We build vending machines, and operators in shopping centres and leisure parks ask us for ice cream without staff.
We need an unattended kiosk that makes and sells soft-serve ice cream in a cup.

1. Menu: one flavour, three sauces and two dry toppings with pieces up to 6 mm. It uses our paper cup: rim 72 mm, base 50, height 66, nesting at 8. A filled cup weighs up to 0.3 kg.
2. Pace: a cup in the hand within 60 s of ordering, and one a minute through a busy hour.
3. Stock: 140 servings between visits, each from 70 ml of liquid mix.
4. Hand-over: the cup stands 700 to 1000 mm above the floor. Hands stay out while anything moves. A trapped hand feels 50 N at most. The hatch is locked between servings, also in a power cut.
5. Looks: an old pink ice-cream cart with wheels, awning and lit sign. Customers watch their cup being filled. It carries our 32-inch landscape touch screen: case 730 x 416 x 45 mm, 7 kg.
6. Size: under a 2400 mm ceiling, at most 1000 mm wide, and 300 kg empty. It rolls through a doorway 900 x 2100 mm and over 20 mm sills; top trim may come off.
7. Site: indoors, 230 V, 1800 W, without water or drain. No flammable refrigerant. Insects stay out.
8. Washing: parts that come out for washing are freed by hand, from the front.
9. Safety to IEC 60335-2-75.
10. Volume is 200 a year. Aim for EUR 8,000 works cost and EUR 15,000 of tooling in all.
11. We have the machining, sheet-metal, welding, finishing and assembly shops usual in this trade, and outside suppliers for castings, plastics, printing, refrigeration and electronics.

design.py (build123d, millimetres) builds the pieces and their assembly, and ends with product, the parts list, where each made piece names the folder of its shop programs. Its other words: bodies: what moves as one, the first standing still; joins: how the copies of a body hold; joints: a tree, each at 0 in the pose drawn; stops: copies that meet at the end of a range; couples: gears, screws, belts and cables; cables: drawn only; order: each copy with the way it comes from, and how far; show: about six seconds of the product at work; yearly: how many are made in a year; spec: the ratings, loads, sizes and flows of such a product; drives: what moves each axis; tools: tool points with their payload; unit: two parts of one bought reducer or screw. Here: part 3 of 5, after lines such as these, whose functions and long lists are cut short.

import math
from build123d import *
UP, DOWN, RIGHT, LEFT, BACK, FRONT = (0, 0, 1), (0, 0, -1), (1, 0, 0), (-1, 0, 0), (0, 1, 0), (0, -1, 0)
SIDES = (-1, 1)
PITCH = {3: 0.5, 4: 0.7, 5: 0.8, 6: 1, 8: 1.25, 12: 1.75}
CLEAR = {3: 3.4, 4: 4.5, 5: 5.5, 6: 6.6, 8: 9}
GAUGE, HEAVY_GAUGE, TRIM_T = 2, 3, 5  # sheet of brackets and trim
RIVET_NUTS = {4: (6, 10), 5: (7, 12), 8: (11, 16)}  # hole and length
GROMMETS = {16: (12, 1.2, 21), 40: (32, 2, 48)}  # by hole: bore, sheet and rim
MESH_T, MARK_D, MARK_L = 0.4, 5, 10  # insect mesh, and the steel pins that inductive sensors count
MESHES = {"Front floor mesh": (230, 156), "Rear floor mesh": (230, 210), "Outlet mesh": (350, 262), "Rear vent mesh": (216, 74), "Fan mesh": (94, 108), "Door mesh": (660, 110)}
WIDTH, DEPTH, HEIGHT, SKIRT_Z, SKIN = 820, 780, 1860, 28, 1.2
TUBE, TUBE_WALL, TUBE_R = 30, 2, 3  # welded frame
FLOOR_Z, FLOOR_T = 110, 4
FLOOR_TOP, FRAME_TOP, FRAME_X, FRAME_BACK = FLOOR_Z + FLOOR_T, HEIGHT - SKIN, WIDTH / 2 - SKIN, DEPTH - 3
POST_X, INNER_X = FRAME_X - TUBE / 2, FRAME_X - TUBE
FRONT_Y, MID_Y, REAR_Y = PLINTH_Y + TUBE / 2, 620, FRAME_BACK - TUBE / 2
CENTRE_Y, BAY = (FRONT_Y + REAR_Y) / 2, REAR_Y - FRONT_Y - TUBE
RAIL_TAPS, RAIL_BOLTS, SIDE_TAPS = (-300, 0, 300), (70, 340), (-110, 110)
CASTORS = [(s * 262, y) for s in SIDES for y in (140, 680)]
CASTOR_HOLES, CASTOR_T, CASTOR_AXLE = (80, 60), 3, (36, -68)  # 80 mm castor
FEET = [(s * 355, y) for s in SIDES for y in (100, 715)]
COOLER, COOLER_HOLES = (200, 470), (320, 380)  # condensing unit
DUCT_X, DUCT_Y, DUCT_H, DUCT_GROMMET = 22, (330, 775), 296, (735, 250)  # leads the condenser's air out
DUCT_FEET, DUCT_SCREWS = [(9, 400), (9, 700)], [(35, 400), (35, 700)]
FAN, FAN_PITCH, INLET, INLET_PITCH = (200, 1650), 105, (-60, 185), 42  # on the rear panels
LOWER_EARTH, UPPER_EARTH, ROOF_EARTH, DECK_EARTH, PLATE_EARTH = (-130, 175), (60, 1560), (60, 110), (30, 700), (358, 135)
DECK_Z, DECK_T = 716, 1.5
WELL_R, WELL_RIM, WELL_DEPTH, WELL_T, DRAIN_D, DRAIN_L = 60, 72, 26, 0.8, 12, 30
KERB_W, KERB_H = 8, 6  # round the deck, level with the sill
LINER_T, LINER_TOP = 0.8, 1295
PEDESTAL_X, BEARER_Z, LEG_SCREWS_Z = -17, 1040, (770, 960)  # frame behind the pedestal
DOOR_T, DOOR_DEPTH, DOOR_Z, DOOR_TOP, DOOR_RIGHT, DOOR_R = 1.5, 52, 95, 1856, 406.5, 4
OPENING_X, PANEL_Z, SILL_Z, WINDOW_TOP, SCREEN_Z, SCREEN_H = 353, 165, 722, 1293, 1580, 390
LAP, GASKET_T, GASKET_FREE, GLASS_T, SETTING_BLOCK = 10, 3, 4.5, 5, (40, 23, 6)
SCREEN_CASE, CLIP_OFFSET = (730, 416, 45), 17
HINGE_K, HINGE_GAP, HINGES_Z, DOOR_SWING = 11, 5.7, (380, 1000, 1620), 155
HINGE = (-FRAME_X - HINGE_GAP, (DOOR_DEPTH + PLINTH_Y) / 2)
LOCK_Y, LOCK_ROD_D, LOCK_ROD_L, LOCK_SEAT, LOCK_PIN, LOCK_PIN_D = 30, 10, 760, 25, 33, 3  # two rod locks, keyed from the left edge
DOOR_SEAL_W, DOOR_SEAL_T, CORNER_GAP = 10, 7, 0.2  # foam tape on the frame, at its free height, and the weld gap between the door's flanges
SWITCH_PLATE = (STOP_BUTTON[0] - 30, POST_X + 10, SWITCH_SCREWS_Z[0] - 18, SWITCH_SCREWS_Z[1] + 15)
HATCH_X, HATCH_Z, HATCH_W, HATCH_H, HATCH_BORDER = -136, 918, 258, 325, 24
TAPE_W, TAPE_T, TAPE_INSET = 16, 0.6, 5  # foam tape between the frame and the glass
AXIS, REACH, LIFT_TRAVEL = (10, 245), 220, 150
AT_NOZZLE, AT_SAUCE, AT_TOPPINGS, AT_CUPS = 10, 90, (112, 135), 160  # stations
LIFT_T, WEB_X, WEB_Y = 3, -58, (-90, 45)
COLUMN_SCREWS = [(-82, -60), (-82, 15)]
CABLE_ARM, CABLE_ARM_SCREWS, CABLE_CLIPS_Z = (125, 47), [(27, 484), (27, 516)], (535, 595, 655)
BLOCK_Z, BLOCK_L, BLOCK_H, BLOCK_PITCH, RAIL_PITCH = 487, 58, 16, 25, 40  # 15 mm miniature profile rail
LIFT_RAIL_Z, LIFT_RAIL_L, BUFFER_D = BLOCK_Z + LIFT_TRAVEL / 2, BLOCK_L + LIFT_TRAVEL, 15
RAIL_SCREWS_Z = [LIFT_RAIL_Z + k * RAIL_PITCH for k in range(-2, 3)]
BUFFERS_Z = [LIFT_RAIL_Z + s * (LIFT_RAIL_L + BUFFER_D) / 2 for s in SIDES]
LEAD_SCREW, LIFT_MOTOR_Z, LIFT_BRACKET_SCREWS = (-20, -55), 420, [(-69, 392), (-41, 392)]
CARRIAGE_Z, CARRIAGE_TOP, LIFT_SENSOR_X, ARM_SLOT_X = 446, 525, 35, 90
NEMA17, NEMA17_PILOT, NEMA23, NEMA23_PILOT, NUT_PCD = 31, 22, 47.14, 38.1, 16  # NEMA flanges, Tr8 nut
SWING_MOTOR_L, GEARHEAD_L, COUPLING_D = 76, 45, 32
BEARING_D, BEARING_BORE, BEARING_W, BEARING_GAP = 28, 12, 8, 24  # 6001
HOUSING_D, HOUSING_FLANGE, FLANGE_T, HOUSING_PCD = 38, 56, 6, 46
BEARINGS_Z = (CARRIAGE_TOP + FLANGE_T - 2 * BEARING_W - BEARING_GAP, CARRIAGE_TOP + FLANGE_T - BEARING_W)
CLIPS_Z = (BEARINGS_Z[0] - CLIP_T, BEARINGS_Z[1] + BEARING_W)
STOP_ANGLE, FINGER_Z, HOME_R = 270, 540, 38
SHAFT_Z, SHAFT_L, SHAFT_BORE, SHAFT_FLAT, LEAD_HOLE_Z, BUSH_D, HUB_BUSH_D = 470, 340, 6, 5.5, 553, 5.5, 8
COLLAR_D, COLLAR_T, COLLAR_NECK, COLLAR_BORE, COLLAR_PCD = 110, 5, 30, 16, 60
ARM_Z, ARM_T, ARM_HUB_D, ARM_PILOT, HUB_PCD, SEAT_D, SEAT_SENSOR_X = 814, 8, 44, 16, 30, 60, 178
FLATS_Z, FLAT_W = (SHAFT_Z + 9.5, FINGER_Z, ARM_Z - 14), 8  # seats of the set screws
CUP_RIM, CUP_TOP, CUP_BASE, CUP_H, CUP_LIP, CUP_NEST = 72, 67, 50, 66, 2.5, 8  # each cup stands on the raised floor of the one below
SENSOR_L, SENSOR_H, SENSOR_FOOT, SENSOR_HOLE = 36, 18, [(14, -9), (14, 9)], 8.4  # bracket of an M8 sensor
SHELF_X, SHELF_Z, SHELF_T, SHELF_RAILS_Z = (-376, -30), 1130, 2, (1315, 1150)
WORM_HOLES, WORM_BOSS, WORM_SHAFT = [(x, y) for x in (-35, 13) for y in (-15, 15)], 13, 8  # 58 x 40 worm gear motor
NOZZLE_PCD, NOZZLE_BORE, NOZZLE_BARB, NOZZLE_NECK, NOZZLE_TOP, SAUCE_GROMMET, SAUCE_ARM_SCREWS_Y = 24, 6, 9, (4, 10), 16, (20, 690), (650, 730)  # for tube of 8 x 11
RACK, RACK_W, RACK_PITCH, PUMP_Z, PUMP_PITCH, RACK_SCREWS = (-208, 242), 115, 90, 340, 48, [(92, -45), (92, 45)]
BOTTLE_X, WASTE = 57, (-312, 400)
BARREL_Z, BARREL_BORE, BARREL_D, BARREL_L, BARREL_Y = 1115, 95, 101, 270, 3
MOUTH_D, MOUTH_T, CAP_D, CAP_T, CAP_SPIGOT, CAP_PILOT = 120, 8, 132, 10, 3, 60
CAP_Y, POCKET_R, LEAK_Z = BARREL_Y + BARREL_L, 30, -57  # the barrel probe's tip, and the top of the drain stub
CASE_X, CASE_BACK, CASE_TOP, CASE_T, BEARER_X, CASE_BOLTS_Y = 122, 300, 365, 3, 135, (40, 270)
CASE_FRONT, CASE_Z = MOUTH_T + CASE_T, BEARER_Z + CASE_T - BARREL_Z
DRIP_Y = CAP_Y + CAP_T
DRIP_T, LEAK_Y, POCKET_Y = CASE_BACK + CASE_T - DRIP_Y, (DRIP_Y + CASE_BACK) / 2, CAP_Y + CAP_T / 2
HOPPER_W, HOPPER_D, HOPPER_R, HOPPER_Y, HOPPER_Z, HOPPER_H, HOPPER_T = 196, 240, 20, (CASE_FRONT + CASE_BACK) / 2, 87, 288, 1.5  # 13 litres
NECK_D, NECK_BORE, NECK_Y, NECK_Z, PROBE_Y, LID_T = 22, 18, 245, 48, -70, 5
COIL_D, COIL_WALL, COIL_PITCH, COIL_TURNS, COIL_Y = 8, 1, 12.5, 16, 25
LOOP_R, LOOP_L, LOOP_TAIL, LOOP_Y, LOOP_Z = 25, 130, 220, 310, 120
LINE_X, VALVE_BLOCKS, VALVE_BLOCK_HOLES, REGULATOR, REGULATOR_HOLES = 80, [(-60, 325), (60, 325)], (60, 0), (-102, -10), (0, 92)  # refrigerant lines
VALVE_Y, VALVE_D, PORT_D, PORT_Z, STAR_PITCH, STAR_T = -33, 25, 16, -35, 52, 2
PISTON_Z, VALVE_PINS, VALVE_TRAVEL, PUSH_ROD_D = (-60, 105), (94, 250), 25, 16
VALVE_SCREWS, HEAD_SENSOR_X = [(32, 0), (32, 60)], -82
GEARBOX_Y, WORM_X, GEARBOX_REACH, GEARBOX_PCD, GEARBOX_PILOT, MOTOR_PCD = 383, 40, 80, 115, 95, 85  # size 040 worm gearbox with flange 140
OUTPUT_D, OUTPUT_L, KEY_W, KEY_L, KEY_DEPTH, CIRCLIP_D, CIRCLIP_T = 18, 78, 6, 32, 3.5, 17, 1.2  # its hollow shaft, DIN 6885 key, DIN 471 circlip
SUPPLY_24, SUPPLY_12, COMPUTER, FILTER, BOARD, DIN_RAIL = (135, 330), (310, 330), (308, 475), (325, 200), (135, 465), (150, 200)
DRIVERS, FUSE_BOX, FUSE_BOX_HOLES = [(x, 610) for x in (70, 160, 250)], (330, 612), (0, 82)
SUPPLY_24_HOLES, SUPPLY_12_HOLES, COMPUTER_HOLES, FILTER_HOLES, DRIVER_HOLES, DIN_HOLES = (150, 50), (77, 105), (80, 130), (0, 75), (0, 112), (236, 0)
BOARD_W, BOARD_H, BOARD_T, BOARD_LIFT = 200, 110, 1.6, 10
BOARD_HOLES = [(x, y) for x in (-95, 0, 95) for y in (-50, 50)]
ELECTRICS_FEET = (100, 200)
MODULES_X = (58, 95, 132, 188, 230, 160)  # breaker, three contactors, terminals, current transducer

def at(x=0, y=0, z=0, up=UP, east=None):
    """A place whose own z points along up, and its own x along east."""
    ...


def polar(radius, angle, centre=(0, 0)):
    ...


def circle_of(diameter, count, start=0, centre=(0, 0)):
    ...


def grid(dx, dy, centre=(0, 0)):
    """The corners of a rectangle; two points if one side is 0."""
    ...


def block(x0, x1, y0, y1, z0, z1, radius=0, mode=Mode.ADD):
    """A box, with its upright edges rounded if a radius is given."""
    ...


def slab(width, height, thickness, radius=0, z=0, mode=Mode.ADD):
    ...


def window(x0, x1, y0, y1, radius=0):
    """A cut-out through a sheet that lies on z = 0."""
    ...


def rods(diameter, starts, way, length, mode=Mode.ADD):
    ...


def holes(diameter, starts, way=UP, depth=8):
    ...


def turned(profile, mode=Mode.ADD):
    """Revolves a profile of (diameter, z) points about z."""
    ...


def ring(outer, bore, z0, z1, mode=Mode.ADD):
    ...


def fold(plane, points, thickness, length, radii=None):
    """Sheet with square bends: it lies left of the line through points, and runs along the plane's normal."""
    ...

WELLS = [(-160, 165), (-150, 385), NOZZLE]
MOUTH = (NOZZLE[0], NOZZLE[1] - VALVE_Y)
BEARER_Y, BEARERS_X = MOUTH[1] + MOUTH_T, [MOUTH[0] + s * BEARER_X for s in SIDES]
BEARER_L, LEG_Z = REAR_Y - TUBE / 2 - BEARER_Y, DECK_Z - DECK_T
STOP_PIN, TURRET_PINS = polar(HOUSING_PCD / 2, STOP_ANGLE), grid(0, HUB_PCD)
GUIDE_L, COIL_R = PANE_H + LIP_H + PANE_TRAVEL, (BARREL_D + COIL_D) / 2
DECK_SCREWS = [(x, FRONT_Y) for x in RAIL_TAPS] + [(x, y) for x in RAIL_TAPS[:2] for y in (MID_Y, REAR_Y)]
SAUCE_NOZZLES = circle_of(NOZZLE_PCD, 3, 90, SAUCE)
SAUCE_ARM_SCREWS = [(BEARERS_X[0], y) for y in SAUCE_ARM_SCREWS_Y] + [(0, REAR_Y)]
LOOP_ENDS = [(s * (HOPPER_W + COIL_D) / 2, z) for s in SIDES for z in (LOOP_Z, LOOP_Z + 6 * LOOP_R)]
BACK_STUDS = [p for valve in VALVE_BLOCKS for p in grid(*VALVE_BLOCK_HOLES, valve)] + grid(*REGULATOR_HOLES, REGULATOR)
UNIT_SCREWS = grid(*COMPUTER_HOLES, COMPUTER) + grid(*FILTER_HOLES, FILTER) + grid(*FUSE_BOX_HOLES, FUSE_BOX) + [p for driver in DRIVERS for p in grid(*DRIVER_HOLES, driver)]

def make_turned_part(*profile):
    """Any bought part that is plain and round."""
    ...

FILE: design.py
def make_lock_barrel():
    with BuildPart() as barrel:
        rods(19, [(0, 0)], UP, 20)
        slab(20, 16, 20, mode=Mode.INTERSECT)
        rods(23, [(0, 0)], DOWN, 2.5)
        holes(13.1, [(0, 0, -3)], UP, 30)
    return barrel.part


def make_lock_plug():
    with BuildPart() as plug:
        turned([(0, -2.5), (13, -2.5), (13, 20.1), (15.8, 20.1), (15.8, 40), (LOCK_ROD_D + 0.1, 40), (LOCK_ROD_D + 0.1, LOCK_SEAT), (0, LOCK_SEAT)])
        slab(7.5, 2, 16, z=-2.5, mode=Mode.SUBTRACT)
        holes(LOCK_PIN_D, [(0, -8, LOCK_PIN)], BACK, 16)
    return plug.part


def make_window_glass():
    with BuildPart() as glass:
        block(-OPENING_X - LAP + 1, OPENING_X + LAP - 1, -5, WINDOW_TOP + LAP - 1 - SILL_Z, 0, GLASS_T, 2)
        x, z = HATCH_W / 2 - HATCH_BORDER + 1, HATCH_H / 2 - HATCH_BORDER + 1
        window(HATCH_X - x, HATCH_X + x, HATCH_Z - z - SILL_Z, HATCH_Z + z - SILL_Z, 6)
    return glass.part


def make_frame_tape():
    """Lets the acrylic frame grow and shrink on the glass."""
    with BuildPart() as tape:
        width, height = HATCH_W - 2 * TAPE_INSET, HATCH_H - 2 * TAPE_INSET
        slab(width, height, TAPE_T)
        slab(width - 2 * TAPE_W, height - 2 * TAPE_W, TAPE_T, mode=Mode.SUBTRACT)
    return tape.part


def make_door_seal():
    """The edges of the door's flanges press into it: it keeps insects and dust from the food, and the hooks tight."""
    with BuildPart() as seal:
        low = DOOR_Z + (DOOR_T - DOOR_SEAL_W) / 2
        block(-FRAME_X, FRAME_X, low, FRAME_TOP, 0, DOOR_SEAL_T)
        window(DOOR_SEAL_W - FRAME_X, FRAME_X - DOOR_SEAL_W, low + DOOR_SEAL_W, FRAME_TOP - DOOR_SEAL_W)
        window(*SWITCH_PLATE)
    return seal.part


def make_screen_case():
    with BuildPart() as case:
        slab(*SCREEN_CASE, 3)
        slab(694, 378, 3, mode=Mode.SUBTRACT)
    return case.part


def make_bar(width, height, thickness):
    """Any bought part that is a plain slab."""
    with BuildPart() as bar:
        slab(width, height, thickness)
    return bar.part


def stepper_case(side, z0, z1):
    with BuildSketch(Plane.XY.offset(z0)) as section:
        Rectangle(side, side)
        chamfer(section.vertices(), 3)
    extrude(section.sketch, z1 - z0)
    block(side / 2, side / 2 + 5, -8, 8, z0 + 1, z0 + 9)  # plug


def make_stepper():
    with BuildPart() as motor:
        stepper_case(42.3, -48, 0)
        rods(NEMA17_PILOT, [(0, 0)], UP, 1.6)
        holes(8.1, [(0, 0, 2)], DOWN, 46)
        holes(3, grid(NEMA17, NEMA17), DOWN, 4.5)
    return motor.part


def make_geared_stepper():
    with BuildPart() as motor:
        foot = -GEARHEAD_L - SWING_MOTOR_L
        stepper_case(56.4, foot, -GEARHEAD_L)
        for x, y in grid(NEMA23 + 4, NEMA23 + 4):
            block(x - 7, x + 7, y - 7, y + 7, foot, 0, 4, Mode.SUBTRACT)
        rods(54, [(0, 0)], DOWN, GEARHEAD_L)
        slab(56.4, 56.4, 5, 4, -5)
        rods(NEMA23_PILOT, [(0, 0)], UP, 1.6)
        holes(BEARING_BORE + 0.1, [(0, 0, 2)], DOWN, 32)
        holes(5.1, grid(NEMA23, NEMA23), DOWN, 5)
    return motor.part


def make_motor_shaft(d, inside, length, flat=0):
    with BuildPart() as shaft:
        turned([(0, -inside), (d, -inside), (d, length - 0.5), (d - 1, length), (0, length)])
        if flat:
            block(flat, d, -d, d, length - 12, length, mode=Mode.SUBTRACT)
    return shaft.part


def make_lead_nut():
    with BuildPart() as nut:
        turned([(8, -3.5), (22, -3.5), (22, 0), (10.2, 0), (10.2, 11.5), (8, 11.5)])
        holes(3.5, circle_of(NUT_PCD, 4), DOWN)
    return nut.part


def make_profile_rail():
    with BuildPart() as rail:
        slab(15, LIFT_RAIL_L, 10)
        holes(2.4, [(s * 7.5, -LIFT_RAIL_L / 2, 6.5) for s in SIDES], BACK, LIFT_RAIL_L)
        with Locations(*[(0, z - LIFT_RAIL_Z, 10) for z in RAIL_SCREWS_Z]):
            CounterBoreHole(1.75, 3, 4.5)
    return rail.part


def make_rail_block():
    with BuildPart() as runner:
        slab(32, BLOCK_L, BLOCK_H - 4, 1, 4)
        slab(15.1, BLOCK_L, 10.05, mode=Mode.SUBTRACT)
        rods(2.3, [(s * 7.5, -BLOCK_L / 2, 6.5) for s in SIDES], BACK, BLOCK_L)
        holes(3, [(*p, BLOCK_H) for p in grid(BLOCK_PITCH, BLOCK_PITCH)], DOWN, 4)
    return runner.part


def make_coupling():
    with BuildPart() as coupling:
        ring(COUPLING_D, BEARING_BORE, -15, 15)
        ring(COUPLING_D, COUPLING_D - 1, -4, 4, Mode.SUBTRACT)  # the sliding disc
        holes(6, [(0, 0, s * 9.5) for s in SIDES], RIGHT, COUPLING_D)
    return coupling.part


def make_worm_motor():
    with BuildPart() as motor:
        block(-40, 18, -20, 20, -33, 0, 3)
        rods(31.5, [(-40, 0, -16.5)], LEFT, 52)
        rods(WORM_BOSS, [(0, 0)], UP, 1)
        holes(WORM_SHAFT + 0.1, [(0, 0, 1)], DOWN, 31)
        holes(24.4, [(0, 0, -13.9)], DOWN, 5.2)
        holes(4, WORM_HOLES, DOWN, 6)
    return motor.part


def make_worm_motor_shaft():
    with BuildPart() as shaft:
        turned([(0, -29.9), (WORM_SHAFT, -29.9), (WORM_SHAFT, -19), (24, -19), (24, -14), (WORM_SHAFT, -14), (WORM_SHAFT, 14.5), (WORM_SHAFT - 1, 15), (0, 15)])
        block(3, 5, -5, 5, 2, 15, mode=Mode.SUBTRACT)
    return shaft.part


def make_cup():
    lip = CUP_H - CUP_LIP
    return make_turned_part((0, CUP_NEST - 1), (CUP_BASE + 0.6, CUP_NEST - 1), (CUP_BASE - 1.2, 0), (CUP_BASE, 0), (CUP_TOP, lip), (CUP_RIM, lip), (CUP_RIM, CUP_H), (CUP_TOP - 0.6, CUP_H),
                            (CUP_BASE + 1.2, CUP_NEST), (0, CUP_NEST))


def make_gearbox_housing():
    with BuildPart() as housing:
        rods(100, [(0, -35, 0)], BACK, 70)
        rods(70, [(0, -GEARBOX_REACH, 0)], BACK, 50)
        rods(140, [(0, -GEARBOX_REACH, 0)], BACK, 10)
        rods(50, [(WORM_X, 0, -50)], UP, 50 + GEARBOX_REACH)
        rods(105, [(WORM_X, 0, GEARBOX_REACH)], DOWN, 8)
        holes(9.5, [(x, -GEARBOX_REACH, z) for x, z in circle_of(GEARBOX_PCD, 4, 45)], BACK, 10)
        holes(CLEAR[6], [(*p, GEARBOX_REACH) for p in circle_of(MOTOR_PCD, 4, 45, (WORM_X, 0))], DOWN)
        holes(GEARBOX_PILOT, [(0, -GEARBOX_REACH, 0)], BACK, 5)
        holes(56, [(0, -GEARBOX_REACH, 0)], BACK, 43)
        holes(30.1, [(0, -OUTPUT_L / 2, 0)], BACK, OUTPUT_L)
        holes(59, [(0, -10.2, 0)], BACK, 20.4)
        holes(21.1, [(WORM_X, 0, -42)], UP, 87)
        holes(19.1, [(WORM_X, 0)], UP, GEARBOX_REACH)
        holes(70.1, [(WORM_X, 0, GEARBOX_REACH)], DOWN, 3)
    return housing.part


def make_gearbox_wheel():
    with BuildPart() as wheel:
        end = OUTPUT_L / 2
        turned([(OUTPUT_D, -end), (30, -end), (30, -10), (58, -10), (58, 10), (30, 10), (30, end), (OUTPUT_D, end)])
        block(0, OUTPUT_D / 2 + 2.8, -KEY_W / 2, KEY_W / 2, -end, end, mode=Mode.SUBTRACT)
    return wheel.part


def make_gearbox_worm():
    with BuildPart() as worm:
        turned([(0, -41.9), (21, -41.9), (21, 44.9), (19, 44.9), (19, 76), (14, 76), (14, 49), (0, 49)])
        block(0, 9.3, -2.5, 2.5, 49, 76, mode=Mode.SUBTRACT)
    return worm.part


def make_beater_motor():
    """IEC 71 B14."""
    with BuildPart() as motor:
        turned([(14.1, 2.5), (70, 2.5), (70, 0), (105, 0), (105, -30), (134, -36), (134, -52), (122, -52), (122, -160), (140, -160), (140, -205), (126, -215), (0, -215), (0, -190), (14.1, -190),
                (14.1, -140.1), (60.6, -140.1), (60.6, -69.9), (14.1, -69.9)])
        with BuildSketch(Plane.XY.offset(-160)):
            with PolarLocations(64, 24):
                Rectangle(11, 2.5)
        extrude(amount=108)
        block(-108, -55, -43, 43, -140, -54, 5)  # terminal box with the capacitor
        holes(6, circle_of(MOTOR_PCD, 4, 45), DOWN, 12)
    return motor.part


def make_beater_motor_shaft():
    with BuildPart() as shaft:
        turned([(0, -189.9), (14, -189.9), (14, -140), (60, -140), (60, -70), (14, -70), (14, 29), (12, 30), (0, 30)])
        block(0, 9, -2.5, 2.5, 5, 27)
    return shaft.part

def make_actuator_body():
    with BuildPart() as body:
        block(-48, 16, -16, 16, -75, -14, 15)
        rods(28, [(0, 0, -75)], DOWN, 40)
        slab(VALVE_D - 0.2, 20, 22, 2, -14)
        block(-1.5, 1.5, -15, 15, -12, 10, mode=Mode.SUBTRACT)
        holes(6.1, [(-15, 0, 0)], RIGHT, 30)
        holes(PUSH_ROD_D + 0.1, [(0, 0, -115)], UP, 50)
        holes(22.1, [(0, 0, -70)], UP, VALVE_TRAVEL + 10)
    return body.part


def make_actuator_rod():
    with BuildPart() as rod:
        pin = VALVE_PINS[0] - VALVE_PINS[1]
        turned([(0, pin - 9), (PUSH_ROD_D, pin - 9), (PUSH_ROD_D, -70), (22, -70), (22, -60), (0, -60)])
        holes(6.8, [(-10, 0, pin)], RIGHT, 20)
    return rod.part


def make_foam():
    with BuildPart() as foam:
        block(SKIN - CASE_X, CASE_X - SKIN, CASE_FRONT, CASE_BACK, CASE_Z, CASE_TOP - 3)
        block(-HOPPER_W / 2 - COIL_D - 1, HOPPER_W / 2 + COIL_D + 1, HOPPER_Y - HOPPER_D / 2 - 0.5, HOPPER_Y + HOPPER_D / 2 + 0.5, HOPPER_Z - 2, CASE_TOP, 15, Mode.SUBTRACT)
        holes(2 * COIL_R + COIL_D + 2, [(0, 0, 0)], BACK, CASE_BACK)
        holes(CAP_D + 1, [(0, CAP_Y - 1, 0)], BACK, CASE_BACK)
        holes(SENSOR_HOLE, [(0, POCKET_Y, 0)], LEFT, CASE_X)
        holes(DRAIN_D + 1, [(0, LEAK_Y, 0)], DOWN, -CASE_Z)
        holes(NECK_D + 1, [(0, NECK_Y, 0)], UP, HOPPER_Z)
        holes(COIL_D + 1, [(x, CASE_BACK, z) for x, z in LOOP_ENDS], FRONT, 50)
        for s, y in ((-1, COIL_Y), (1, COIL_Y + COIL_TURNS * COIL_PITCH)):
            block(*sorted((0, s * (LINE_X + 6))), y - 7, y + 32, COIL_R - 6, COIL_R + 6, mode=Mode.SUBTRACT)
            holes(11, [(s * LINE_X, y + 20, COIL_R)], BACK, CASE_BACK)
    return foam.part


def make_cased_unit(width, height, depth, pitch, ribs=0):
    """A unit whose base plate has ears for M4 screws."""
    with BuildPart() as unit:
        slab(max(width, pitch[0] + 10), max(height, pitch[1] + 10), 2, 2)
        slab(width, height, depth, 2)
        for k in range(ribs):
            x = (k - (ribs - 1) / 2) * 8
            block(x - 2, x + 2, -height, height, depth - 6, depth, mode=Mode.SUBTRACT)
        holes(CLEAR[4], grid(*pitch))
    return unit.part


def make_power_supply(width, height, pitch, thread):
    with BuildPart() as supply:
        slab(width, height, 30)
        block(-width / 2 + 2, width / 2, -height / 2, 17 - height / 2, 16, 30, mode=Mode.SUBTRACT)  # terminals
        holes(thread, grid(*pitch), UP, 5)
    return supply.part


def make_din_rail():
    """EN 60715, 35 x 7.5."""
    with BuildPart() as rail:
        fold(Plane.YZ.offset(-125), [(-17.5, 6.5), (-13.5, 6.5), (-13.5, 0), (13.5, 0), (13.5, 6.5), (17.5, 6.5)], 1, 250, [0.4] * 4)
        holes(CLEAR[4], grid(*DIN_HOLES))
    return rail.part


def make_din_module(width, depth):
    with BuildPart() as module:
        slab(width, 84, depth - 12, z=-4)
        slab(width, 45, depth)
        slab(width, 35.2, 1.1, z=-1.1, mode=Mode.SUBTRACT)
        slab(width, 33.8, 4, z=-4, mode=Mode.SUBTRACT)
        holes(6, [(*p, depth - 16) for p in grid(width / 2, 66)], DOWN, 5)
    return module.part


def make_mains_inlet():
    with BuildPart() as inlet:
        slab(53, 32, 3, 6)
        slab(30, 24, 26, 2, -26)
        slab(26, 20, 20, 2, -17, Mode.SUBTRACT)
        holes(CLEAR[4], grid(INLET_PITCH, 0))
    return inlet.part


def make_fan_frame():
    with BuildPart() as frame:
        slab(120, 120, 38, 6)
        holes(115.6, [(0, 0)], UP, 38)
        slab(118, 6, 4)
        slab(6, 118, 4)
        turned([(0, 0), (54, 0), (54, 4), (8, 4), (8, 30), (0, 30)])
        holes(4.3, grid(FAN_PITCH, FAN_PITCH), UP, 38)
    return frame.part


def make_fan_rotor():
    with BuildPart() as rotor:
        turned([(8.1, 4.2), (54, 4.2), (54, 35), (0, 35), (0, 30.1), (8.1, 30.1)])
        with PolarLocations(0, 5):
            with Locations(Location((39, 0, 20), (35, 0, 0))):
                Box(32, 34, 1.5)
    return rotor.part


def make_sauce_pump():
    with BuildPart() as pump:
        slab(58, 42, 2, 12)
        turned([(0, -40), (28, -40), (28, 0), (38, 0), (38, 22), (0, 22)])
        rods(8, [(s * 9, 0, 12) for s in SIDES], FRONT, 32)
        holes(CLEAR[4], grid(PUMP_PITCH, 0))
    return pump.part


def make_sauce_bottle():
    """Oblong, to hold 1.5 litres between the rack's web and lip; its round corners clear the rack's screws."""
    with BuildPart() as bottle:
        slab(105, 84, 202, 34)
        rods(34, [(0, 0, 202)], UP, 12)
        slab(103, 82, 200, 33, 1, Mode.SUBTRACT)
        holes(30, [(0, 0, 195)], UP, 20)
    return bottle.part


def make_waste_can():
    with BuildPart() as can:
        slab(120, 200, 220, 20)
        rods(60, [(0, 0, 220)], UP, 20)
        slab(117, 197, 217, 18.5, 1.5, Mode.SUBTRACT)
        holes(56, [(0, 0, 210)], UP, 30)
    return can.part


COOLER_W = 350  # frame width, across the air
COOLER_D = 440  # frame depth, along the air
COOLER_H = 290  # height
COOLER_HOLE = 8.5  # mounting hole
COOLER_FAN = 230  # fan diameter
COOLER_POT_A = 220  # compressor pot across the air
COOLER_POT_B = 170  # compressor pot along the air
COOLER_POT_H = 200  # compressor pot's height
COOLER_SUCTION = 9.5  # suction tube
COOLER_LIQUID = 6.4  # liquid tube


def condensing_unit_line(points, d):
    with BuildPart() as line:
        with BuildLine() as path:
            FilletPolyline(*points, radius=12)
        with BuildSketch(Plane(path.line @ 0, z_dir=path.line % 0)):
            Circle(d / 2)
        sweep(path=path.line)
    return line.part


def make_condensing_unit_frame():
    low = (Align.CENTER, Align.MIN, Align.MIN)
    front, mid = -COOLER_D / 2, COOLER_H / 2 + 10  # the air inlet; the fan's height
    with BuildPart() as frame:
        with Locations((0, front, 18)):  # a folded tray on two feet
            Box(COOLER_W - 60, COOLER_D, 2, align=low)
        with Locations((COOLER_W / 2 - 31, front, 0), (31 - COOLER_W / 2, front, 0)):
            Box(2, COOLER_D, 20, align=low)
        with Locations((COOLER_W / 2 - 16, front, 0), (16 - COOLER_W / 2, front, 0)):
            Box(32, COOLER_D, 2, align=low)
        with GridLocations(*COOLER_HOLES, 2, 2):
            Cylinder(COOLER_HOLE / 2, 10, mode=Mode.SUBTRACT)
        with Locations((0, front + 8, 20)):  # the condenser's fins
            Box(COOLER_W - 80, 60, COOLER_H - 20, align=low)
        with Locations((0, front + 8, mid)):
            with GridLocations(6, 1, int((COOLER_W - 90) / 6), 1):
                Box(3, 8, COOLER_H - 30, mode=Mode.SUBTRACT)
        with Locations(*[Location((s * (COOLER_W / 2 - 40), front + y, z), (90, 0, 0)) for s in (-1, 1) for y in (24, 52) for z in range(55, int(COOLER_H) - 20, 50)]):
            Torus(12.5, 4.7)  # the tube's return bends
        with Locations((0, front + 68, 20)):  # the fan's shroud
            Box(COOLER_W - 80, 20, COOLER_H - 20, align=low)
        with Locations((0, front + 68, 21.5)):
            Box(COOLER_W - 83, 18.5, COOLER_H - 23, align=low, mode=Mode.SUBTRACT)
        with Locations(Location((0, front + 100.5, mid), (90, 0, 0))):
            Cylinder(COOLER_FAN / 2 + 5.5, 28)
            Cylinder(COOLER_FAN / 2 + 4, 32, mode=Mode.SUBTRACT)
        with Locations(Location((0, front + 116, mid), (0, 45, 0)), Location((0, front + 116, mid), (0, -45, 0))):  # the motor's bracket
            Box(COOLER_FAN + 10, 3, 14)
        with Locations(Location((0, front + 137, mid), (90, 0, 0))):  # the fan's motor and shaft
            Cylinder(38, 45)
        with Locations(Location((0, front + 102, mid), (90, 0, 0))):
            Cylinder(3, 30)
    return frame.part


def make_condensing_unit_fan():
    with BuildPart() as fan:
        with PolarLocations(0, 5):
            with Locations(Location((COOLER_FAN / 4 + 8, 0, 0), (32, 0, 0))):
                Box(COOLER_FAN / 2 - 16, COOLER_FAN * 0.2, 1.5)
        Cylinder(COOLER_FAN / 2, 40, mode=Mode.INTERSECT)
        Cylinder(24, 22)
        Cylinder(3.1, 60, mode=Mode.SUBTRACT)
    return Part() + Location((0, 100 - COOLER_D / 2, COOLER_H / 2 + 10), (90, 0, 0)) * fan.part


def make_condensing_unit_compressor():
    with BuildPart() as compressor:
        y = 172 - COOLER_D / 2 + COOLER_POT_B / 2
        with BuildSketch(Plane((0, y, 36))):
            Ellipse(COOLER_POT_A / 2, COOLER_POT_B / 2)
        extrude(amount=COOLER_POT_H)
        fillet(compressor.edges().group_by(Axis.Z)[0] + compressor.edges().group_by(Axis.Z)[-1], 0.18 * COOLER_POT_B)
        with BuildSketch(Plane((0, y, 36 + 0.4 * COOLER_POT_H))):  # the weld between the two shells
            Ellipse(COOLER_POT_A / 2 + 3, COOLER_POT_B / 2 + 3)
        extrude(amount=5)
        with Locations((0, y, 34.5)):  # the foot plate on four rubber feet
            Box(COOLER_POT_A - 10, COOLER_POT_B - 10, 3)
        with Locations((0, y, 29)):
            with GridLocations(COOLER_POT_A - 32, COOLER_POT_B - 32, 2, 2):
                Cylinder(10, 18)
        with Locations((0, y + COOLER_POT_B / 2 + 6, 36 + 0.62 * COOLER_POT_H)):  # the terminal box
            Box(62, 40, 56)
        fillet(compressor.faces().sort_by(Axis.Y)[-1].edges(), 4)
    return compressor.part


def make_condensing_unit_pipes():
    side, pot, back = COOLER_W / 2 - 13, 172 - COOLER_D / 2 + COOLER_POT_B / 2, COOLER_D / 2
    with BuildPart() as pipes:
        add(condensing_unit_line([(-COOLER_POT_A / 2, pot, 130), (-side, pot, 130), (-side, 38 - COOLER_D / 2, 130), (40 - COOLER_W / 2, 38 - COOLER_D / 2, 130)], COOLER_LIQUID))  # hot gas to the condenser
        add(condensing_unit_line([(40 - COOLER_W / 2, 38 - COOLER_D / 2, 80), (-side, 38 - COOLER_D / 2, 80), (-side, back, 80)], COOLER_LIQUID))  # liquid out, through the drier
        with Locations(Location((-side, pot - 20, 80), (90, 0, 0))):
            Cylinder(10, 90)
        add(condensing_unit_line([(COOLER_POT_A / 2, pot, 140), (side, pot, 140), (side, back, 140)], COOLER_SUCTION))  # suction in
    return pipes.part


# ---------------------------------------------------------------- pieces, their places, and the order in which they go in

PINK, ROSE = "#f8b1b8", "#f3808a"
PAINTED, FRAME_STEEL, PLATED = ("steel DC01", PINK + " paint"), ("mild steel S235", PINK + " paint"), ("mild steel S235", "zinc steel")
STAINLESS, ALUMINIUM, COPPER = ("stainless steel 304", "stainless steel"), ("aluminium 6061-T6", "aluminium"), ("copper", "copper")
GALVANISED = ("galvanised steel DX51D", "zinc steel")
ACETAL, CLEAR_ACRYLIC, PINK_ACRYLIC = ("acetal (POM)", "white plastic"), ("acrylic", "clear"), ("acrylic", PINK + " plastic")
SCREW_KINDS = {"ISO7380": "Button screw", "ISO4762": "Cap screw", "ISO4017": "Hexagon bolt", "ISO4026": "Set screw"}
EARTH_LUG = ("Earth lug", "earth ring terminal with toothed washers", "copper", "tin", 2)
GROOVED_PIN = ("Grooved pin", "full-length grooved pin 4 x 20, ISO 8740", *STAINLESS, 2)
INDUCTIVE = ("lift home", "swing home", "scroll turn", "turret index")
pieces, places, joins, sensors, earths, rivet_nuts = {}, {}, [], {}, {}, []


def fit(name, *where):
    """Adds copies of a piece, and gives their names."""
    known = places.setdefault(name, [])
    known += where
    return [f"{name}-{k + 1}" for k in range(len(known) - len(where), len(known))]


def made(name, stock, *where, **words):
    pieces[name] = {"folder": name.lower().replace(" ", "_"), "material": stock[0], "finish": stock[1], **words}
    return fit(name, *where)


def standard(name, code, *where, **words):
    pieces[name] = {"bought": code, **words}
    return fit(name, *where)


def unit(name, sold_as, material, finish, grams, *where, **words):
    return standard(name, sold_as, *where, material=material, finish=finish, grams=grams, **words)


def male(d, z0, z1, pitch=None):
    return [{"male": True, "d": d, "pitch": pitch or PITCH[d], "from": [0, 0, z0], "to": [0, 0, z1]}]


def tapped(d, starts, way, depth, pitch=None):
    return [{"male": False, "d": d, "pitch": pitch or PITCH[d], "from": list(Vector(*p)), "to": list(Vector(*p) + Vector(way) * depth)} for p in starts]


def on(base, points, z=0, up=UP):
    """Places at points of a base; points with two numbers lie at height z."""
    return [base * at(*(*p, z)[:3], up=up) for p in points]


def screws(d, length, where, kind="ISO7380"):
    """Where no self-locking nut holds them, they go in with food-grade thread locker, except in acrylic."""
    return standard(f"{SCREW_KINDS[kind]} M{d}x{length}", f"{kind} M{d}x{length}", *where, material=STAINLESS[0], finish=STAINLESS[1])


def joined(names, others, how):
    """Joins each copy to its partner, or all to one."""
    joins.extend([name, others[k % len(others)], how] for k, name in enumerate(names))
    return names


def place_of(copy):
    name, _, number = copy.rpartition("-")
    return places[name][int(number) - 1]


def put(names, way=None, travel=60):
    return [{"put": names, "from": list(way), "travel": travel} if way else {"put": names}]


def route(names, *moves):
    return [{"put": names, "path": [list(move) for move in moves]}]


def drive(names, travel=None, sign=1):
    """Steps for parts that go in along their own axis; a screw travels its length."""
    ways = {}
    for name in names:
        ways.setdefault(tuple(round(sign * v, 5) + 0 for v in Plane(place_of(name)).z_dir), []).append(name)
    travel = travel or float(names[0].rpartition("-")[0].rpartition("x")[2]) + 1
    return [step for way, same in ways.items() for step in put(same, way, travel)]


def group(name, steps, *moves):
    return [{"group": name, "steps": steps}] + route(["@" + name], *moves)


def copies_in(steps):
    return [name for step in steps for name in (copies_in(step["steps"]) if "group" in step else step["put"]) if name[0] != "@"]


def nyloc(d, where):
    return standard(f"Nyloc nut M{d}", f"ISO10511 M{d}", *where, material=STAINLESS[0])


def bolted(d, length, where, grip, kind="ISO7380"):
    """Steps for screws through a stack, with self-locking nuts."""
    return drive(screws(d, length, where, kind)) + drive(nyloc(d, [p * at(z=-grip, up=DOWN) for p in where]), length - grip + 1)


def set_rivet_nuts(d, where, hosts):
    length = RIVET_NUTS[d][1]
    nuts = unit(f"Rivet nut M{d}", f"flush rivet nut M{d} x {length}, knurled", "steel", "zinc steel", d * length / 40, *where, threads=tapped(d, [(0, 0)], DOWN, length))
    return drive(joined(nuts, hosts, "crimp"), length + 2)  # pulled up like a blind rivet


def frame_screws(where, sheet, hosts, d=5):
    """Screws through a sheet into rivet nuts in these pieces of the frame."""
    rivet_nuts.extend(set_rivet_nuts(d, [p * at(z=-sheet) for p in where], hosts))
    return screws(8, 20, where, "ISO4017") if d == 8 else screws(5, 12 if sheet < 2.5 else 16, where)


def clinch_nuts(d, where, host):
    """The sheet flows into the nut's knurl and undercut."""
    return drive(joined(standard(f"Clinch nut M{d}", f"CLINCH M{d}", *where), host, "press"), 4)


def clinch_studs(d, length, where, host):
    return drive(joined(standard(f"Clinch stud M{d}x{length}", f"STUD M{d}x{length}", *where, material="stainless steel 420"), host, "press"), length + 1, -1)


def grommet(hole, *where):
    bore, sheet, rim = GROMMETS[hole]
    return drive(unit(f"Grommet {hole}", f"rubber grommet {hole} x {bore} x {sheet}", "rubber EPDM", "black rubber", rim / 10, *where, flexible=True), 60)


def lead_bush(name, hole, base, host):
    return joined(unit(name, f"flanged cable bush for a {hole} mm hole", "silicone", "black rubber", 0.1, base), host, "glue")


def cable_clip(bundle, where, host):
    return drive(joined(unit(f"Cable clip {bundle}", f"self-adhesive tie base 25 x 25, with its tie drawn to {bundle}", "PA6", "white plastic", 3, *where), host, "glue"), 15)


def earth_point(job, base, sheet):
    """A screw of its own through bare sheet, with lug and nut on z = 0 of base."""
    earths[job] = base
    return drive(screws(4, 10, [base * at(z=-sheet, up=DOWN)])) + drive(unit(*EARTH_LUG, base), 11) + drive(standard("Nut M4", "ISO4032 M4", base * at(z=2)), 10)


def sensor(job, base, reach, sheet):
    """An M8 sensor between two nuts; its tip stands reach above the sheet's face, which is z = 0 of base."""
    sensors[job] = base * Pos(0, 0, reach - SENSOR_L)
    kind = (("Inductive sensor", "inductive proximity sensor M8 x 1, range 3 mm, 24 V NPN") if job in INDUCTIVE
            else ("Optical sensor", "photoelectric sensor M8 x 1, background suppression at 30 mm, 24 V NPN"))
    body = unit(*kind, *STAINLESS, 14, sensors[job], threads=male(8, 0, SENSOR_L, 1))
    nuts = standard("Sensor nut", "ISO4035 M8x1", base * at(z=-sheet, up=DOWN), base, material=STAINLESS[0])
    return drive(body, reach + sheet + 1, -1) + drive(nuts[:1], SENSOR_L - reach - sheet + 1) + drive(nuts[1:], reach + 1)


def bracketed_sensor(job, base, reach, *moves):
    """A sensor on its bracket, built aside; it looks along -x of base."""
    return group(job + " sensor", put(made("Sensor bracket", STAINLESS, base)) + sensor(job, base * at(z=SENSOR_H, up=LEFT), reach, 2), *moves)


def mark_pins(where, host):
    return joined(standard("Mark pin", f"ISO2338 {MARK_D}x{MARK_L}", *where, material="stainless steel 420"), host, "glue")


def insect_mesh(name, base, host, finish="stainless steel"):
    width, height = MESHES[name]
    return drive(joined(unit(name, f"insect screen, woven wire mesh of 1 mm, {width} x {height}, with adhesive border", STAINLESS[0], finish, round(width * height / 2000), base), host, "glue"), 20)


def worm_motor(name, rpm, torque, base):
    """The flat of its shaft faces -x of base."""
    sold_as = f"DC motor with worm gear 5840, 24 V 15 W, {rpm} rpm, {torque} N m, D shaft 8"
    return unit(name + " motor", sold_as, "zinc alloy", "zinc alloy", 390, base, threads=tapped(4, WORM_HOLES, DOWN, 6)) + unit(name + " motor shaft", sold_as, "steel", "steel", 33, base * at(east=LEFT))


def screw_motor(name, lead, length, base, nut):
    sold_as = f"lead screw stepper motor 17 x 48, Tr8 x {lead}, {length} long, 24 V 2 A"
    return (unit(name + " motor", sold_as, "laminated steel", "black paint", 364, base, threads=tapped(3, grid(NEMA17, NEMA17), DOWN, 4.5))
            + unit(name + " lead screw", sold_as, "stainless steel 304", "steel", length // 3, base, threads=male(8, 3, length, 2))
            + unit(name + " lead nut", sold_as, "brass", "brass", 14, nut, threads=tapped(8, [(0, 0, -3.5)], UP, 15, 2)))


# Frame
WORLD = at()
floor = made("Floor", FRAME_STEEL, at(z=FLOOR_Z))
posts = joined(made("Post", FRAME_STEEL, *[at(s * POST_X, y, FLOOR_TOP, east=(s, 0, 0)) for y in (FRONT_Y, REAR_Y) for s in SIDES]), floor, "weld")
LEVELS = (FLOOR_TOP + TUBE / 2, LEG_Z - TUBE / 2, FRAME_TOP - TUBE / 2)
front_rails = made("Cross rail", FRAME_STEEL, *[at(0, FRONT_Y, z) for z in (*LEVELS, SHELF_RAILS_Z[0])])
rear_rails = fit("Cross rail", *[at(0, REAR_Y, z) for z in (*LEVELS, SHELF_RAILS_Z[1], BEARER_Z - TUBE / 2)])
side_rails = made("Side rail", FRAME_STEEL, *[at(s * POST_X, CENTRE_Y, z) for z in LEVELS for s in SIDES])
mid_rail = fit("Cross rail", at(0, MID_Y, LEVELS[1]))
legs = joined(made("Leg", FRAME_STEEL, *[at(x, MID_Y, LEG_Z) for x in BEARERS_X]), mid_rail, "weld")
bearers = joined(made("Bearer", FRAME_STEEL, *[at(x, BEARER_Y, BEARER_Z - TUBE / 2) for x in BEARERS_X]), legs, "weld")
for rails, ends in ((front_rails, posts[:1]), (front_rails, posts[1:2]), (rear_rails, posts[2:3]), (rear_rails, posts[3:]), (side_rails, posts[:2]), (side_rails, posts[2:]),
                    (side_rails[2:4], mid_rail), (bearers, rear_rails[-1:]), (side_rails[:2] + front_rails[:1] + rear_rails[:1], floor)):
    joined(rails, ends, "weld")
HINGE_NAME = "lift-off flag hinge 80 x 56 x 2.5, left, for welding"
frame_leaves = joined(unit("Hinge frame leaf", HINGE_NAME, *FRAME_STEEL, 55, *[at(*HINGE, z) for z in HINGES_Z]), posts[:1], "weld")
foot_nuts = joined(unit("Weld nut", "hexagon weld nut M12, DIN 929", *FRAME_STEEL, 14, *on(WORLD, FEET, FLOOR_TOP), threads=tapped(12, [(0, 0)], UP, 10)), floor, "weld")
order = (put(floor) + put(foot_nuts, UP) + put(posts, UP) + put(front_rails, FRONT) + put(rear_rails, BACK) + put(side_rails[::2], LEFT) + put(side_rails[1::2], RIGHT)
         + put(mid_rail, UP) + put(legs, UP) + put(bearers, UP) + put(frame_leaves, LEFT))
frame_steps = len(order)
CASTOR_NAME = "plate castor 80 mm, nylon wheel, 108 high, 200 kg"  # off the ground while the feet are down; drawn without swivel and axle joints
for seat in on(WORLD, CASTORS, FLOOR_Z):
    order += put(unit("Castor fork", CASTOR_NAME, "steel", "zinc steel", 550, seat) + unit("Castor wheel", CASTOR_NAME, "PA6", "dark grey plastic", 100, seat * at(0, *CASTOR_AXLE, RIGHT)), DOWN)
order += drive(frame_screws(on(WORLD, [p for c in CASTORS for p in grid(*CASTOR_HOLES, c)], FLOOR_Z - CASTOR_T, DOWN), CASTOR_T, floor, 8))
for k, p in enumerate(FEET):
    foot = unit("Levelling foot", "machine foot M12 x 100, base 60, rubber pad, 500 kg", "steel", "zinc steel", 125, at(*p), threads=male(12, 28, 128))
    order += group(f"foot {k + 1}", put(foot) + put(standard("Foot lock nut", "ISO4032 M12", at(*p, FLOOR_Z, DOWN)), UP), (0, 0, -40))

# Under the deck: cooling and sauces. The unit has its own pressure switch and motor protector; its fan is drawn without a joint
cooler, COOLER_NAME = at(*COOLER, FLOOR_TOP), "refrigeration condensing unit R449A, 230 V, 800 W at -10 C"
order += route(unit("Condenser", COOLER_NAME, "zinc steel", "zinc steel", 8350, cooler) + unit("Compressor", COOLER_NAME, "mild steel S235", "black steel", 11000, cooler)
               + unit("Condenser fan", COOLER_NAME, "aluminium", "aluminium", 138, cooler)
               + unit("Condenser pipes", COOLER_NAME, *COPPER, 512, cooler), (0, 0, 50), (0, -750, 0))
order += drive(frame_screws(on(cooler, grid(*COOLER_HOLES), 2), 2, floor, 8), 50)
air_wall, duct_top = made("Air wall", GALVANISED, at(z=FLOOR_TOP)), at(z=FLOOR_TOP + DUCT_H)
order += group("air wall", put(air_wall) + set_rivet_nuts(5, on(duct_top, DUCT_SCREWS), air_wall) + grommet(16, at(DUCT_X, *DUCT_GROMMET, LEFT)), (-30, 0, 0), (0, 0, 40), (0, 500, 0))
order += drive(frame_screws(on(WORLD, DUCT_FEET, FLOOR_TOP + SKIN), SKIN, floor))
order += route(made("Air hood", GALVANISED, duct_top), (0, 0, 270), (-40, 0, 0), (0, 500, 0)) + drive(screws(5, 12, on(duct_top, DUCT_SCREWS, LINER_T)))
order += insect_mesh("Front floor mesh", at(79, 170, FLOOR_TOP), floor) + insect_mesh("Rear floor mesh", at(-121, 490, FLOOR_TOP), floor)
rack, RACK_ROW = at(*RACK, FLOOR_TOP), [k * RACK_PITCH for k in (-1, 0, 1)]
sauce_rack = made("Sauce rack", STAINLESS, rack)
pumps = unit("Sauce pump", "peristaltic pump 24 V 8 W, 100 ml/min, 1 bar, 8 mm barbs, with check valve", "PP", "white plastic", 190, *on(rack, [(2, y, PUMP_Z) for y in RACK_ROW], up=RIGHT))
pump_screws = bolted(4, 10, on(rack, [(4, y + s * PUMP_PITCH / 2, PUMP_Z) for y in RACK_ROW for s in SIDES], up=RIGHT), 4)
order += group("sauce rack", put(sauce_rack) + put(pumps, RIGHT) + pump_screws, (0, 0, 50), (0, -400, 0)) + drive(frame_screws(on(rack, RACK_SCREWS, GAUGE), GAUGE, floor))
order += put(joined(unit("Sauce bottle", "oblong sauce bottle 1.5 l with dip tube, 105 x 84 x 214", "HDPE", "white plastic", 80, *on(rack, [(BOTTLE_X, y) for y in RACK_ROW], 2)), sauce_rack, "rests"), UP, 45)
order += route(joined(unit("Waste can", "waste container 5 l", "HDPE", "white plastic", 240, at(*WASTE, FLOOR_TOP)), floor, "rests"), (0, 0, 33), (0, -520, 0))

# Electrics
panel = at(0, MID_Y + TUBE / 2, 0, BACK, LEFT)
electrics_plate, board = made("Electrics plate", GALVANISED, panel), panel * at(*BOARD, GAUGE + BOARD_LIFT)
steps = put(electrics_plate) + set_rivet_nuts(4, on(panel, UNIT_SCREWS + grid(*DIN_HOLES, DIN_RAIL), GAUGE), electrics_plate) + earth_point("plate", panel * at(*PLATE_EARTH, GAUGE), GAUGE)
steps += put(joined(standard("Board standoff", "STANDOFF M3x12", *on(board, BOARD_HOLES, -BOARD_LIFT - GAUGE)), electrics_plate, "press"), FRONT, 15)
# The supplies' makers allow screws to enter only 4 and 2 deep
for volts, sold_as, grams, centre, pitch, thread, depth in ((24, "24 V 350 W, 14.6 A, 215 x 115 x 30", 760, SUPPLY_24, SUPPLY_24_HOLES, 4, 4), (12, "12 V 100 W, 8.5 A, 129 x 97 x 30", 340, SUPPLY_12, SUPPLY_12_HOLES, 3, 2)):
    steps += put(unit(f"Power supply {volts} V", "caged switch-mode power supply " + sold_as, "aluminium", "aluminium", grams, *on(panel, [centre], 2), threads=tapped(thread, grid(*pitch), UP, 5)), BACK)
    steps += drive(screws(thread, GAUGE + depth, on(panel, grid(*pitch, centre), 0, DOWN)))
steps += put(unit("Computer", "fanless industrial computer with 4G modem, 12 V 20 W", "aluminium", "black paint", 750, *on(panel, [COMPUTER], 2))
             + unit("Fuse box", "blade fuse box 12 V, four ways with negative bar, fuses 3, 5, 1 and 2 A", "PA6 V0", "black plastic", 70, *on(panel, [FUSE_BOX], 2))
             + unit("Mains filter", "mains filter 250 V 16 A", "steel", "nickel", 200, *on(panel, [FILTER], 2))
             + unit("Stepper driver", "stepper driver 20 to 50 V, 0.3 to 4.2 A, step and direction", "aluminium", "black paint", 230, *on(panel, DRIVERS, 2)), BACK)
din_rail = unit("DIN rail", "DIN rail 35 x 7.5, 250 long", "steel", "zinc steel", 85, *on(panel, [DIN_RAIL], 2))
steps += drive(screws(4, 12, on(panel, UNIT_SCREWS, 4))) + put(din_rail, BACK) + drive(screws(4, 12, on(panel, grid(*DIN_HOLES, DIN_RAIL), 3)))
modules = on(panel, [(x, DIN_RAIL[1]) for x in MODULES_X], 9.5)
steps += put(joined(unit("Breaker", "RCBO breaker and fuse 230 V 16 A, 30 mA, DIN rail", "PA6 V0", "light grey plastic", 190, modules[0])
                    + unit("Contactor", "sealed contactor 2-pole 230 V 25 A, coil 24 V, DIN rail", "PA6 V0", "light grey plastic", 180, *modules[1:4])
                    + unit("Terminal block", "distribution terminal block L, N, PE, with a fuse for each 24 V way, DIN rail", "PA6 V0", "grey plastic", 110, modules[4])
                    + unit("Current transducer", "AC current transducer 0 to 10 A, output 0 to 5 V, self-powered, DIN rail", "PA6 V0", "light grey plastic", 90, modules[5]), din_rail, "snap"), BACK)
steps += put(made("Controller board", ("FR4", "green plastic"), board), BACK) + drive(screws(3, 6, on(board, BOARD_HOLES, BOARD_T)))
order += group("electrics", steps, (0, 0, 14), (0, 29, 0), (0, 0, 1800)) + drive(frame_screws(on(WORLD, [(-x, MID_Y) for x in ELECTRICS_FEET], FLOOR_TOP + GAUGE), GAUGE, floor), 40)
order += drive(frame_screws(on(panel, [(x, LEVELS[1]) for x in RAIL_BOLTS], 2), 2, mid_rail))
earths["frame"] = at(RAIL_TAPS[0], REAR_Y, FLOOR_TOP + TUBE, east=BACK)
order += put(unit(*EARTH_LUG, earths["frame"]), UP) + drive(frame_screws([earths["frame"] * at(z=2)], 2, rear_rails[:1]))

# Lift and swing
axis = at(*AXIS)
web, swung = axis * at(WEB_X, up=RIGHT), axis * Rot(0, 0, AT_NOZZLE)
column = made("Lift column", PLATED, web * Pos(0, FLOOR_TOP, -LIFT_T))
RAIL_NAME = f"profile rail and carriage miniature 15, long, {LIFT_RAIL_L} long, 6.37 kN"
lift_rail = unit("Lift rail", RAIL_NAME, "bearing steel", "ground steel", 220, web * Pos(0, LIFT_RAIL_Z))
runner = unit("Rail block", RAIL_NAME, "bearing steel", "ground steel", 92, web * Pos(0, BLOCK_Z), threads=tapped(3, [(*p, BLOCK_H) for p in grid(BLOCK_PITCH, BLOCK_PITCH)], DOWN, 4))
rail_screws = screws(3, 10, on(web, [(0, z) for z in RAIL_SCREWS_Z], 5.5))
BUFFER_NAME, buffer_seats = "stop pin 15 x 15, stud M4, steel with a bonded polyurethane sleeve of 90 Shore A", on(web, [(0, z) for z in BUFFERS_Z])
buffers = unit("Lift buffer", BUFFER_NAME, "polyurethane rubber", "black rubber", 1.8, *buffer_seats)
buffer_cores = unit("Lift buffer core", BUFFER_NAME, "steel", "zinc steel", 10, *buffer_seats, threads=male(4, 0, -10))
lift_seat = axis * at(*LEAD_SCREW, LIFT_MOTOR_Z)
lift_drive = screw_motor("Lift", 4, 200, lift_seat * Rot(0, 0, -90), axis * at(*LEAD_SCREW, CARRIAGE_Z))
carriage = made("Lift carriage", PLATED, axis * at(z=CARRIAGE_Z))
carriage_screws = screws(3, 6, on(web, grid(BLOCK_PITCH, BLOCK_PITCH, (0, BLOCK_Z)), BLOCK_H + LIFT_T))
lift_nut_screws = screws(3, 8, on(axis, grid(0, NUT_PCD, LEAD_SCREW), CARRIAGE_Z - 3.5, DOWN))
shaft = made("Swing shaft", ("stainless steel 420", "stainless steel"), swung * at(z=SHAFT_Z))
clips = standard("E-clip", "DIN6799 10", *[swung * at(z=z) for z in CLIPS_Z])
inner = standard("Bearing inner ring", "BEARING 6001", *[axis * at(z=z) for z in BEARINGS_Z])
outer = standard("Bearing outer ring", "BEARING 6001", *[axis * at(z=z) for z in BEARINGS_Z])
spacer = made("Bearing spacer", ALUMINIUM, axis * at(z=BEARINGS_Z[0] + BEARING_W))
sleeve = made("Shaft spacer", ALUMINIUM, axis * at(z=BEARINGS_Z[0] + BEARING_W))
housing = made("Swing housing", ALUMINIUM, axis * at(z=CARRIAGE_TOP))
cap = made("Bearing cap", STAINLESS, axis * at(z=CARRIAGE_TOP + FLANGE_T))
stop_pin = joined(unit(*GROOVED_PIN, axis * at(*STOP_PIN, CARRIAGE_TOP)), housing, "press")
shaft_bush = lead_bush("Shaft bush", BUSH_D, swung * at(0, -BEARING_BORE / 2, LEAD_HOLE_Z, FRONT), shaft)
stop_collar = made("Stop collar", ALUMINIUM, swung * at(z=FINGER_Z))
finger = screws(5, 30, [swung * at(SHAFT_FLAT + 30, 0, FINGER_Z, RIGHT)], "ISO4762")
housing_screws = screws(3, 12, on(axis, circle_of(HOUSING_PCD, 3, 60), CARRIAGE_TOP + FLANGE_T + 2))
SWING_NAME = "hybrid stepper motor NEMA 23, 76 long, 24 V 2.8 A, 1.9 N m, with planetary gearhead 5:1, shaft 12"
swing_drive = unit("Swing motor", SWING_NAME, "laminated steel", "black paint", 1600, axis * at(z=CARRIAGE_Z)) + unit("Swing motor shaft", SWING_NAME, "steel", "ground steel", 45, swung * at(z=CARRIAGE_Z))
swing_motor_screws = bolted(5, 16, on(axis, grid(NEMA23, NEMA23), CARRIAGE_Z - 5, DOWN), 5 + LIFT_T, "ISO4762")
coupling = unit("Coupling", "Oldham coupling 32 x 30, bores 12, 7 N m", "aluminium", "aluminium", 50, swung * at(z=SHAFT_Z), threads=tapped(6, [(COUPLING_D / 2, 0, s * 9.5) for s in SIDES], LEFT, 10))
coupling_screws = screws(6, 10, on(swung, [(SHAFT_FLAT + 10, 0, SHAFT_Z + s * 9.5) for s in SIDES], up=RIGHT), "ISO4026")
swing_home = sensor("swing home", axis * at(*polar(HOME_R, AT_NOZZLE), CARRIAGE_TOP), 9.7, LIFT_T)
sideways = (*polar(-1, AT_NOZZLE), 0)
spindle = put(shaft) + put(clips[1:], sideways) + put([inner[1], outer[1]], DOWN, 80) + put(spacer + sleeve, DOWN, 80) + put([inner[0], outer[0]], DOWN) + put(clips[:1], sideways)
spindle += put(housing, DOWN, 80) + put(stop_pin, UP) + put(cap, UP, SHAFT_L) + put(stop_collar, UP, SHAFT_L) + drive(finger) + drive(shaft_bush, 10)
steps = put(column) + clinch_nuts(5, on(axis, circle_of(COLLAR_PCD, 3, 60), LEG_Z - LIFT_T, DOWN), column)
steps += put(lift_rail + runner, RIGHT) + drive(rail_screws[1:]) + [{**drive(rail_screws[:1])[0], "aside": {runner[0]: [0, 0, 100]}}] + put(buffers + buffer_cores, RIGHT)
steps += drive(nyloc(4, on(web, [(0, z) for z in BUFFERS_Z], -LIFT_T, DOWN)), 10)
lift_bracket, cable_arm = made("Lift motor bracket", PLATED, lift_seat), made("Cable arm", PLATED, axis)
steps += group("lift drive", put(lift_bracket) + clinch_nuts(5, on(web, LIFT_BRACKET_SCREWS, LIFT_T), lift_bracket)
               + sensor("lift home", lift_seat * at(LIFT_SENSOR_X, 0, LIFT_T), 21.5, LIFT_T) + put(lift_drive, DOWN, 210)
               + drive(screws(3, 6, on(lift_seat, grid(NEMA17, NEMA17), LIFT_T))), (80, 0, 0))
steps += drive(screws(5, 10, on(web, LIFT_BRACKET_SCREWS, -LIFT_T, DOWN))) + group("carriage", put(carriage) + swing_home, (0, 0, 176), (120, 0, 0)) + drive(carriage_screws) + drive(lift_nut_screws)
steps += group("spindle", spindle, (0, 0, 75), (120, 0, 0)) + drive(housing_screws, 40) + put(coupling, DOWN) + put(swing_drive, DOWN) + swing_motor_screws + drive(coupling_screws)
steps += put(cable_arm, BACK) + bolted(4, 12, on(web, CABLE_ARM_SCREWS, -LIFT_T, DOWN), 2 * LIFT_T)
arm_clips = [axis * at(CABLE_ARM[0], CABLE_ARM[1] - LIFT_T, z, FRONT, UP) for z in CABLE_CLIPS_Z]
order += group("handler", steps + cable_clip(9, arm_clips, cable_arm), (0, 0, 1800)) + drive(frame_screws(on(axis, COLUMN_SCREWS, FLOOR_TOP + LIFT_T), LIFT_T, floor))

# Deck and chamber
deck = made("Deck", STAINLESS, at(z=LEG_Z))
wells = joined(made("Drip well", STAINLESS, *on(WORLD, WELLS, DECK_Z - WELL_DEPTH)), deck, "weld")
stubs = joined(made("Drain stub", STAINLESS, *on(WORLD, WELLS, DECK_Z - WELL_DEPTH)), wells, "weld")
order += group("deck", put(deck) + put(wells, UP) + put(stubs, DOWN) + earth_point("deck", at(*DECK_EARTH, LEG_Z, DOWN), DECK_T), (0, 0, 180), (0, -800, 0))
order += drive(frame_screws(on(WORLD, DECK_SCREWS, DECK_Z), DECK_T, front_rails[1:2] * 3 + (mid_rail + rear_rails[1:2]) * 2)) + put(made("Deck collar", ACETAL, axis * at(z=DECK_Z)), UP, 120)
order += drive(screws(5, 12, on(axis, circle_of(COLLAR_PCD, 3, 60), DECK_Z + COLLAR_T)))
arm_seat = swung * at(z=ARM_Z)
arm, seat_bracket = made("Arm", ALUMINIUM, arm_seat), arm_seat * at(SEAT_SENSOR_X, up=DOWN, east=LEFT)
arm_hub = made("Arm hub", ALUMINIUM, arm_seat)
steps = put(arm_hub) + put(arm, UP) + drive(screws(4, 20, on(arm_seat, circle_of(HUB_PCD, 3, 60), ARM_T)))
steps += put(lead_bush("Hub bush", HUB_BUSH_D, arm_seat * at(z=ARM_T), arm_hub), UP) + bracketed_sensor("seat", seat_bracket, 8, (0, 0, -30)) + drive(screws(4, 10, on(seat_bracket, SENSOR_FOOT, 2)))
arm_steps = group("arm", steps, (0, 0, 40)) + drive(screws(6, 10, [swung * at(SHAFT_FLAT + 10, 0, FLATS_Z[2], RIGHT)], "ISO4026"), 20)

order += arm_steps + route(made("Pedestal", STAINLESS, at(0, MID_Y - TUBE / 2 - SKIN, DECK_Z)), (0, 0, 3.5), (0, -40, 0), (-850, 0, 0))
order += route(joined(unit("Deck kerb", "self-adhesive water-stop strip 8 x 6, mitred, 3 m", "rubber EPDM", "light grey rubber", 170, at(z=DECK_Z)), deck, "glue"), (0, 0, 180), (0, -800, 0))
order += drive(frame_screws(on(WORLD, [(x, MID_Y - TUBE / 2 - SKIN, z) for z in LEG_SCREWS_Z for x in BEARERS_X], up=FRONT), SKIN, legs))
liner_bolts = [(-x, BEARER_Z - TUBE / 2 - DECK_Z) for x in RAIL_BOLTS]
liner = at(0, REAR_Y - TUBE / 2, DECK_Z, FRONT)
rear_liner = made("Rear liner", STAINLESS, liner)
order += group("rear liner", put(rear_liner) + put(joined(made("Liner frame", STAINLESS, liner * at(z=LINER_T)), rear_liner, "weld"), FRONT), (0, 0, KERB_H + 2), (0, -60, 0))
order += drive(frame_screws(on(liner, liner_bolts, LINER_T + GAUGE), LINER_T + GAUGE, rear_rails[-1:]))
sauce_arm = made("Sauce arm", STAINLESS, at(z=BEARER_Z))
order += group("sauce arm", put(sauce_arm) + put(joined(made("Sauce nozzle", STAINLESS, *on(WORLD, SAUCE_NOZZLES, BEARER_Z)), sauce_arm, "weld"), DOWN)
               + grommet(40, at(*SAUCE_GROMMET, BEARER_Z)), (0, 0, 60))
order += drive(frame_screws(on(WORLD, SAUCE_ARM_SCREWS, BEARER_Z + 2), 2, bearers[:1] * 2 + rear_rails[-1:]))

# Freezer
mouth = at(*MOUTH, BARREL_Z)
bore, face, front, back = mouth * at(up=BACK), mouth * at(up=FRONT), mouth * at(0, MOUTH_T, up=FRONT), mouth * at(0, CASE_BACK + CASE_T, up=FRONT)
barrel = made("Barrel", STAINLESS, bore * at(z=BARREL_Y))
evaporator = joined(made("Evaporator", COPPER, bore * at(z=COIL_Y, east=FRONT)), barrel, "solder")
freezer_front = made("Freezer front", STAINLESS, front * at(z=-CASE_T))
mouth_ring = joined(joined(made("Mouth ring", STAINLESS, bore), barrel, "weld"), freezer_front, "weld")
barrel_cap = joined(made("Barrel cap", STAINLESS, bore * at(z=CAP_Y)), barrel, "weld")
drip_ring = made("Drip ring", ACETAL, bore * at(z=DRIP_Y))
neck = joined(made("Feed neck", STAINLESS, mouth * at(0, NECK_Y, NECK_Z)), barrel, "weld")
hopper = mouth * at(0, HOPPER_Y, HOPPER_Z)
hopper_floor = joined(made("Hopper floor", STAINLESS, hopper * at(z=-HOPPER_T)), neck, "weld")
walls = joined(made("Hopper wall", STAINLESS, hopper * at(east=LEFT), hopper), hopper_floor, "weld")
joined(walls[:1], walls[1:], "weld")
coils = joined(made("Hopper coil", COPPER, *[mouth * at(x, LOOP_Y, z, LEFT, FRONT) for x, z in LOOP_ENDS[::2]]), walls, "solder")
freezer_back, freezer_base, hood = made("Freezer back", STAINLESS, back), made("Freezer base", STAINLESS, mouth * at(z=CASE_Z - CASE_T)), made("Freezer hood", STAINLESS, *[mouth * at(0, HOPPER_Y, east=way) for way in (LEFT, RIGHT)])
joined(freezer_front + freezer_back + hood, freezer_base, "weld")
joined(joined(joined(hood, freezer_front, "weld"), freezer_back, "weld"), walls, "weld")
head_bracket, barrel_probe = front * at(HEAD_SENSOR_X, east=LEFT), mouth * at(-CAP_D / 2, POCKET_Y, up=LEFT)
barrel_valve, hopper_valve, regulator = on(back, VALVE_BLOCKS + [REGULATOR], up=DOWN)
valve_studs = [(x, VALVE_PINS[1] + z) for x, z in VALVE_SCREWS]
front_plate = put(freezer_front) + clinch_studs(5, 15, on(front, valve_studs, -CASE_T), freezer_front) + clinch_studs(4, 12, on(head_bracket, SENSOR_FOOT, -CASE_T), freezer_front)
back_plate = put(freezer_back) + clinch_studs(4, 12, on(back, BACK_STUDS, CASE_T, DOWN), freezer_back)
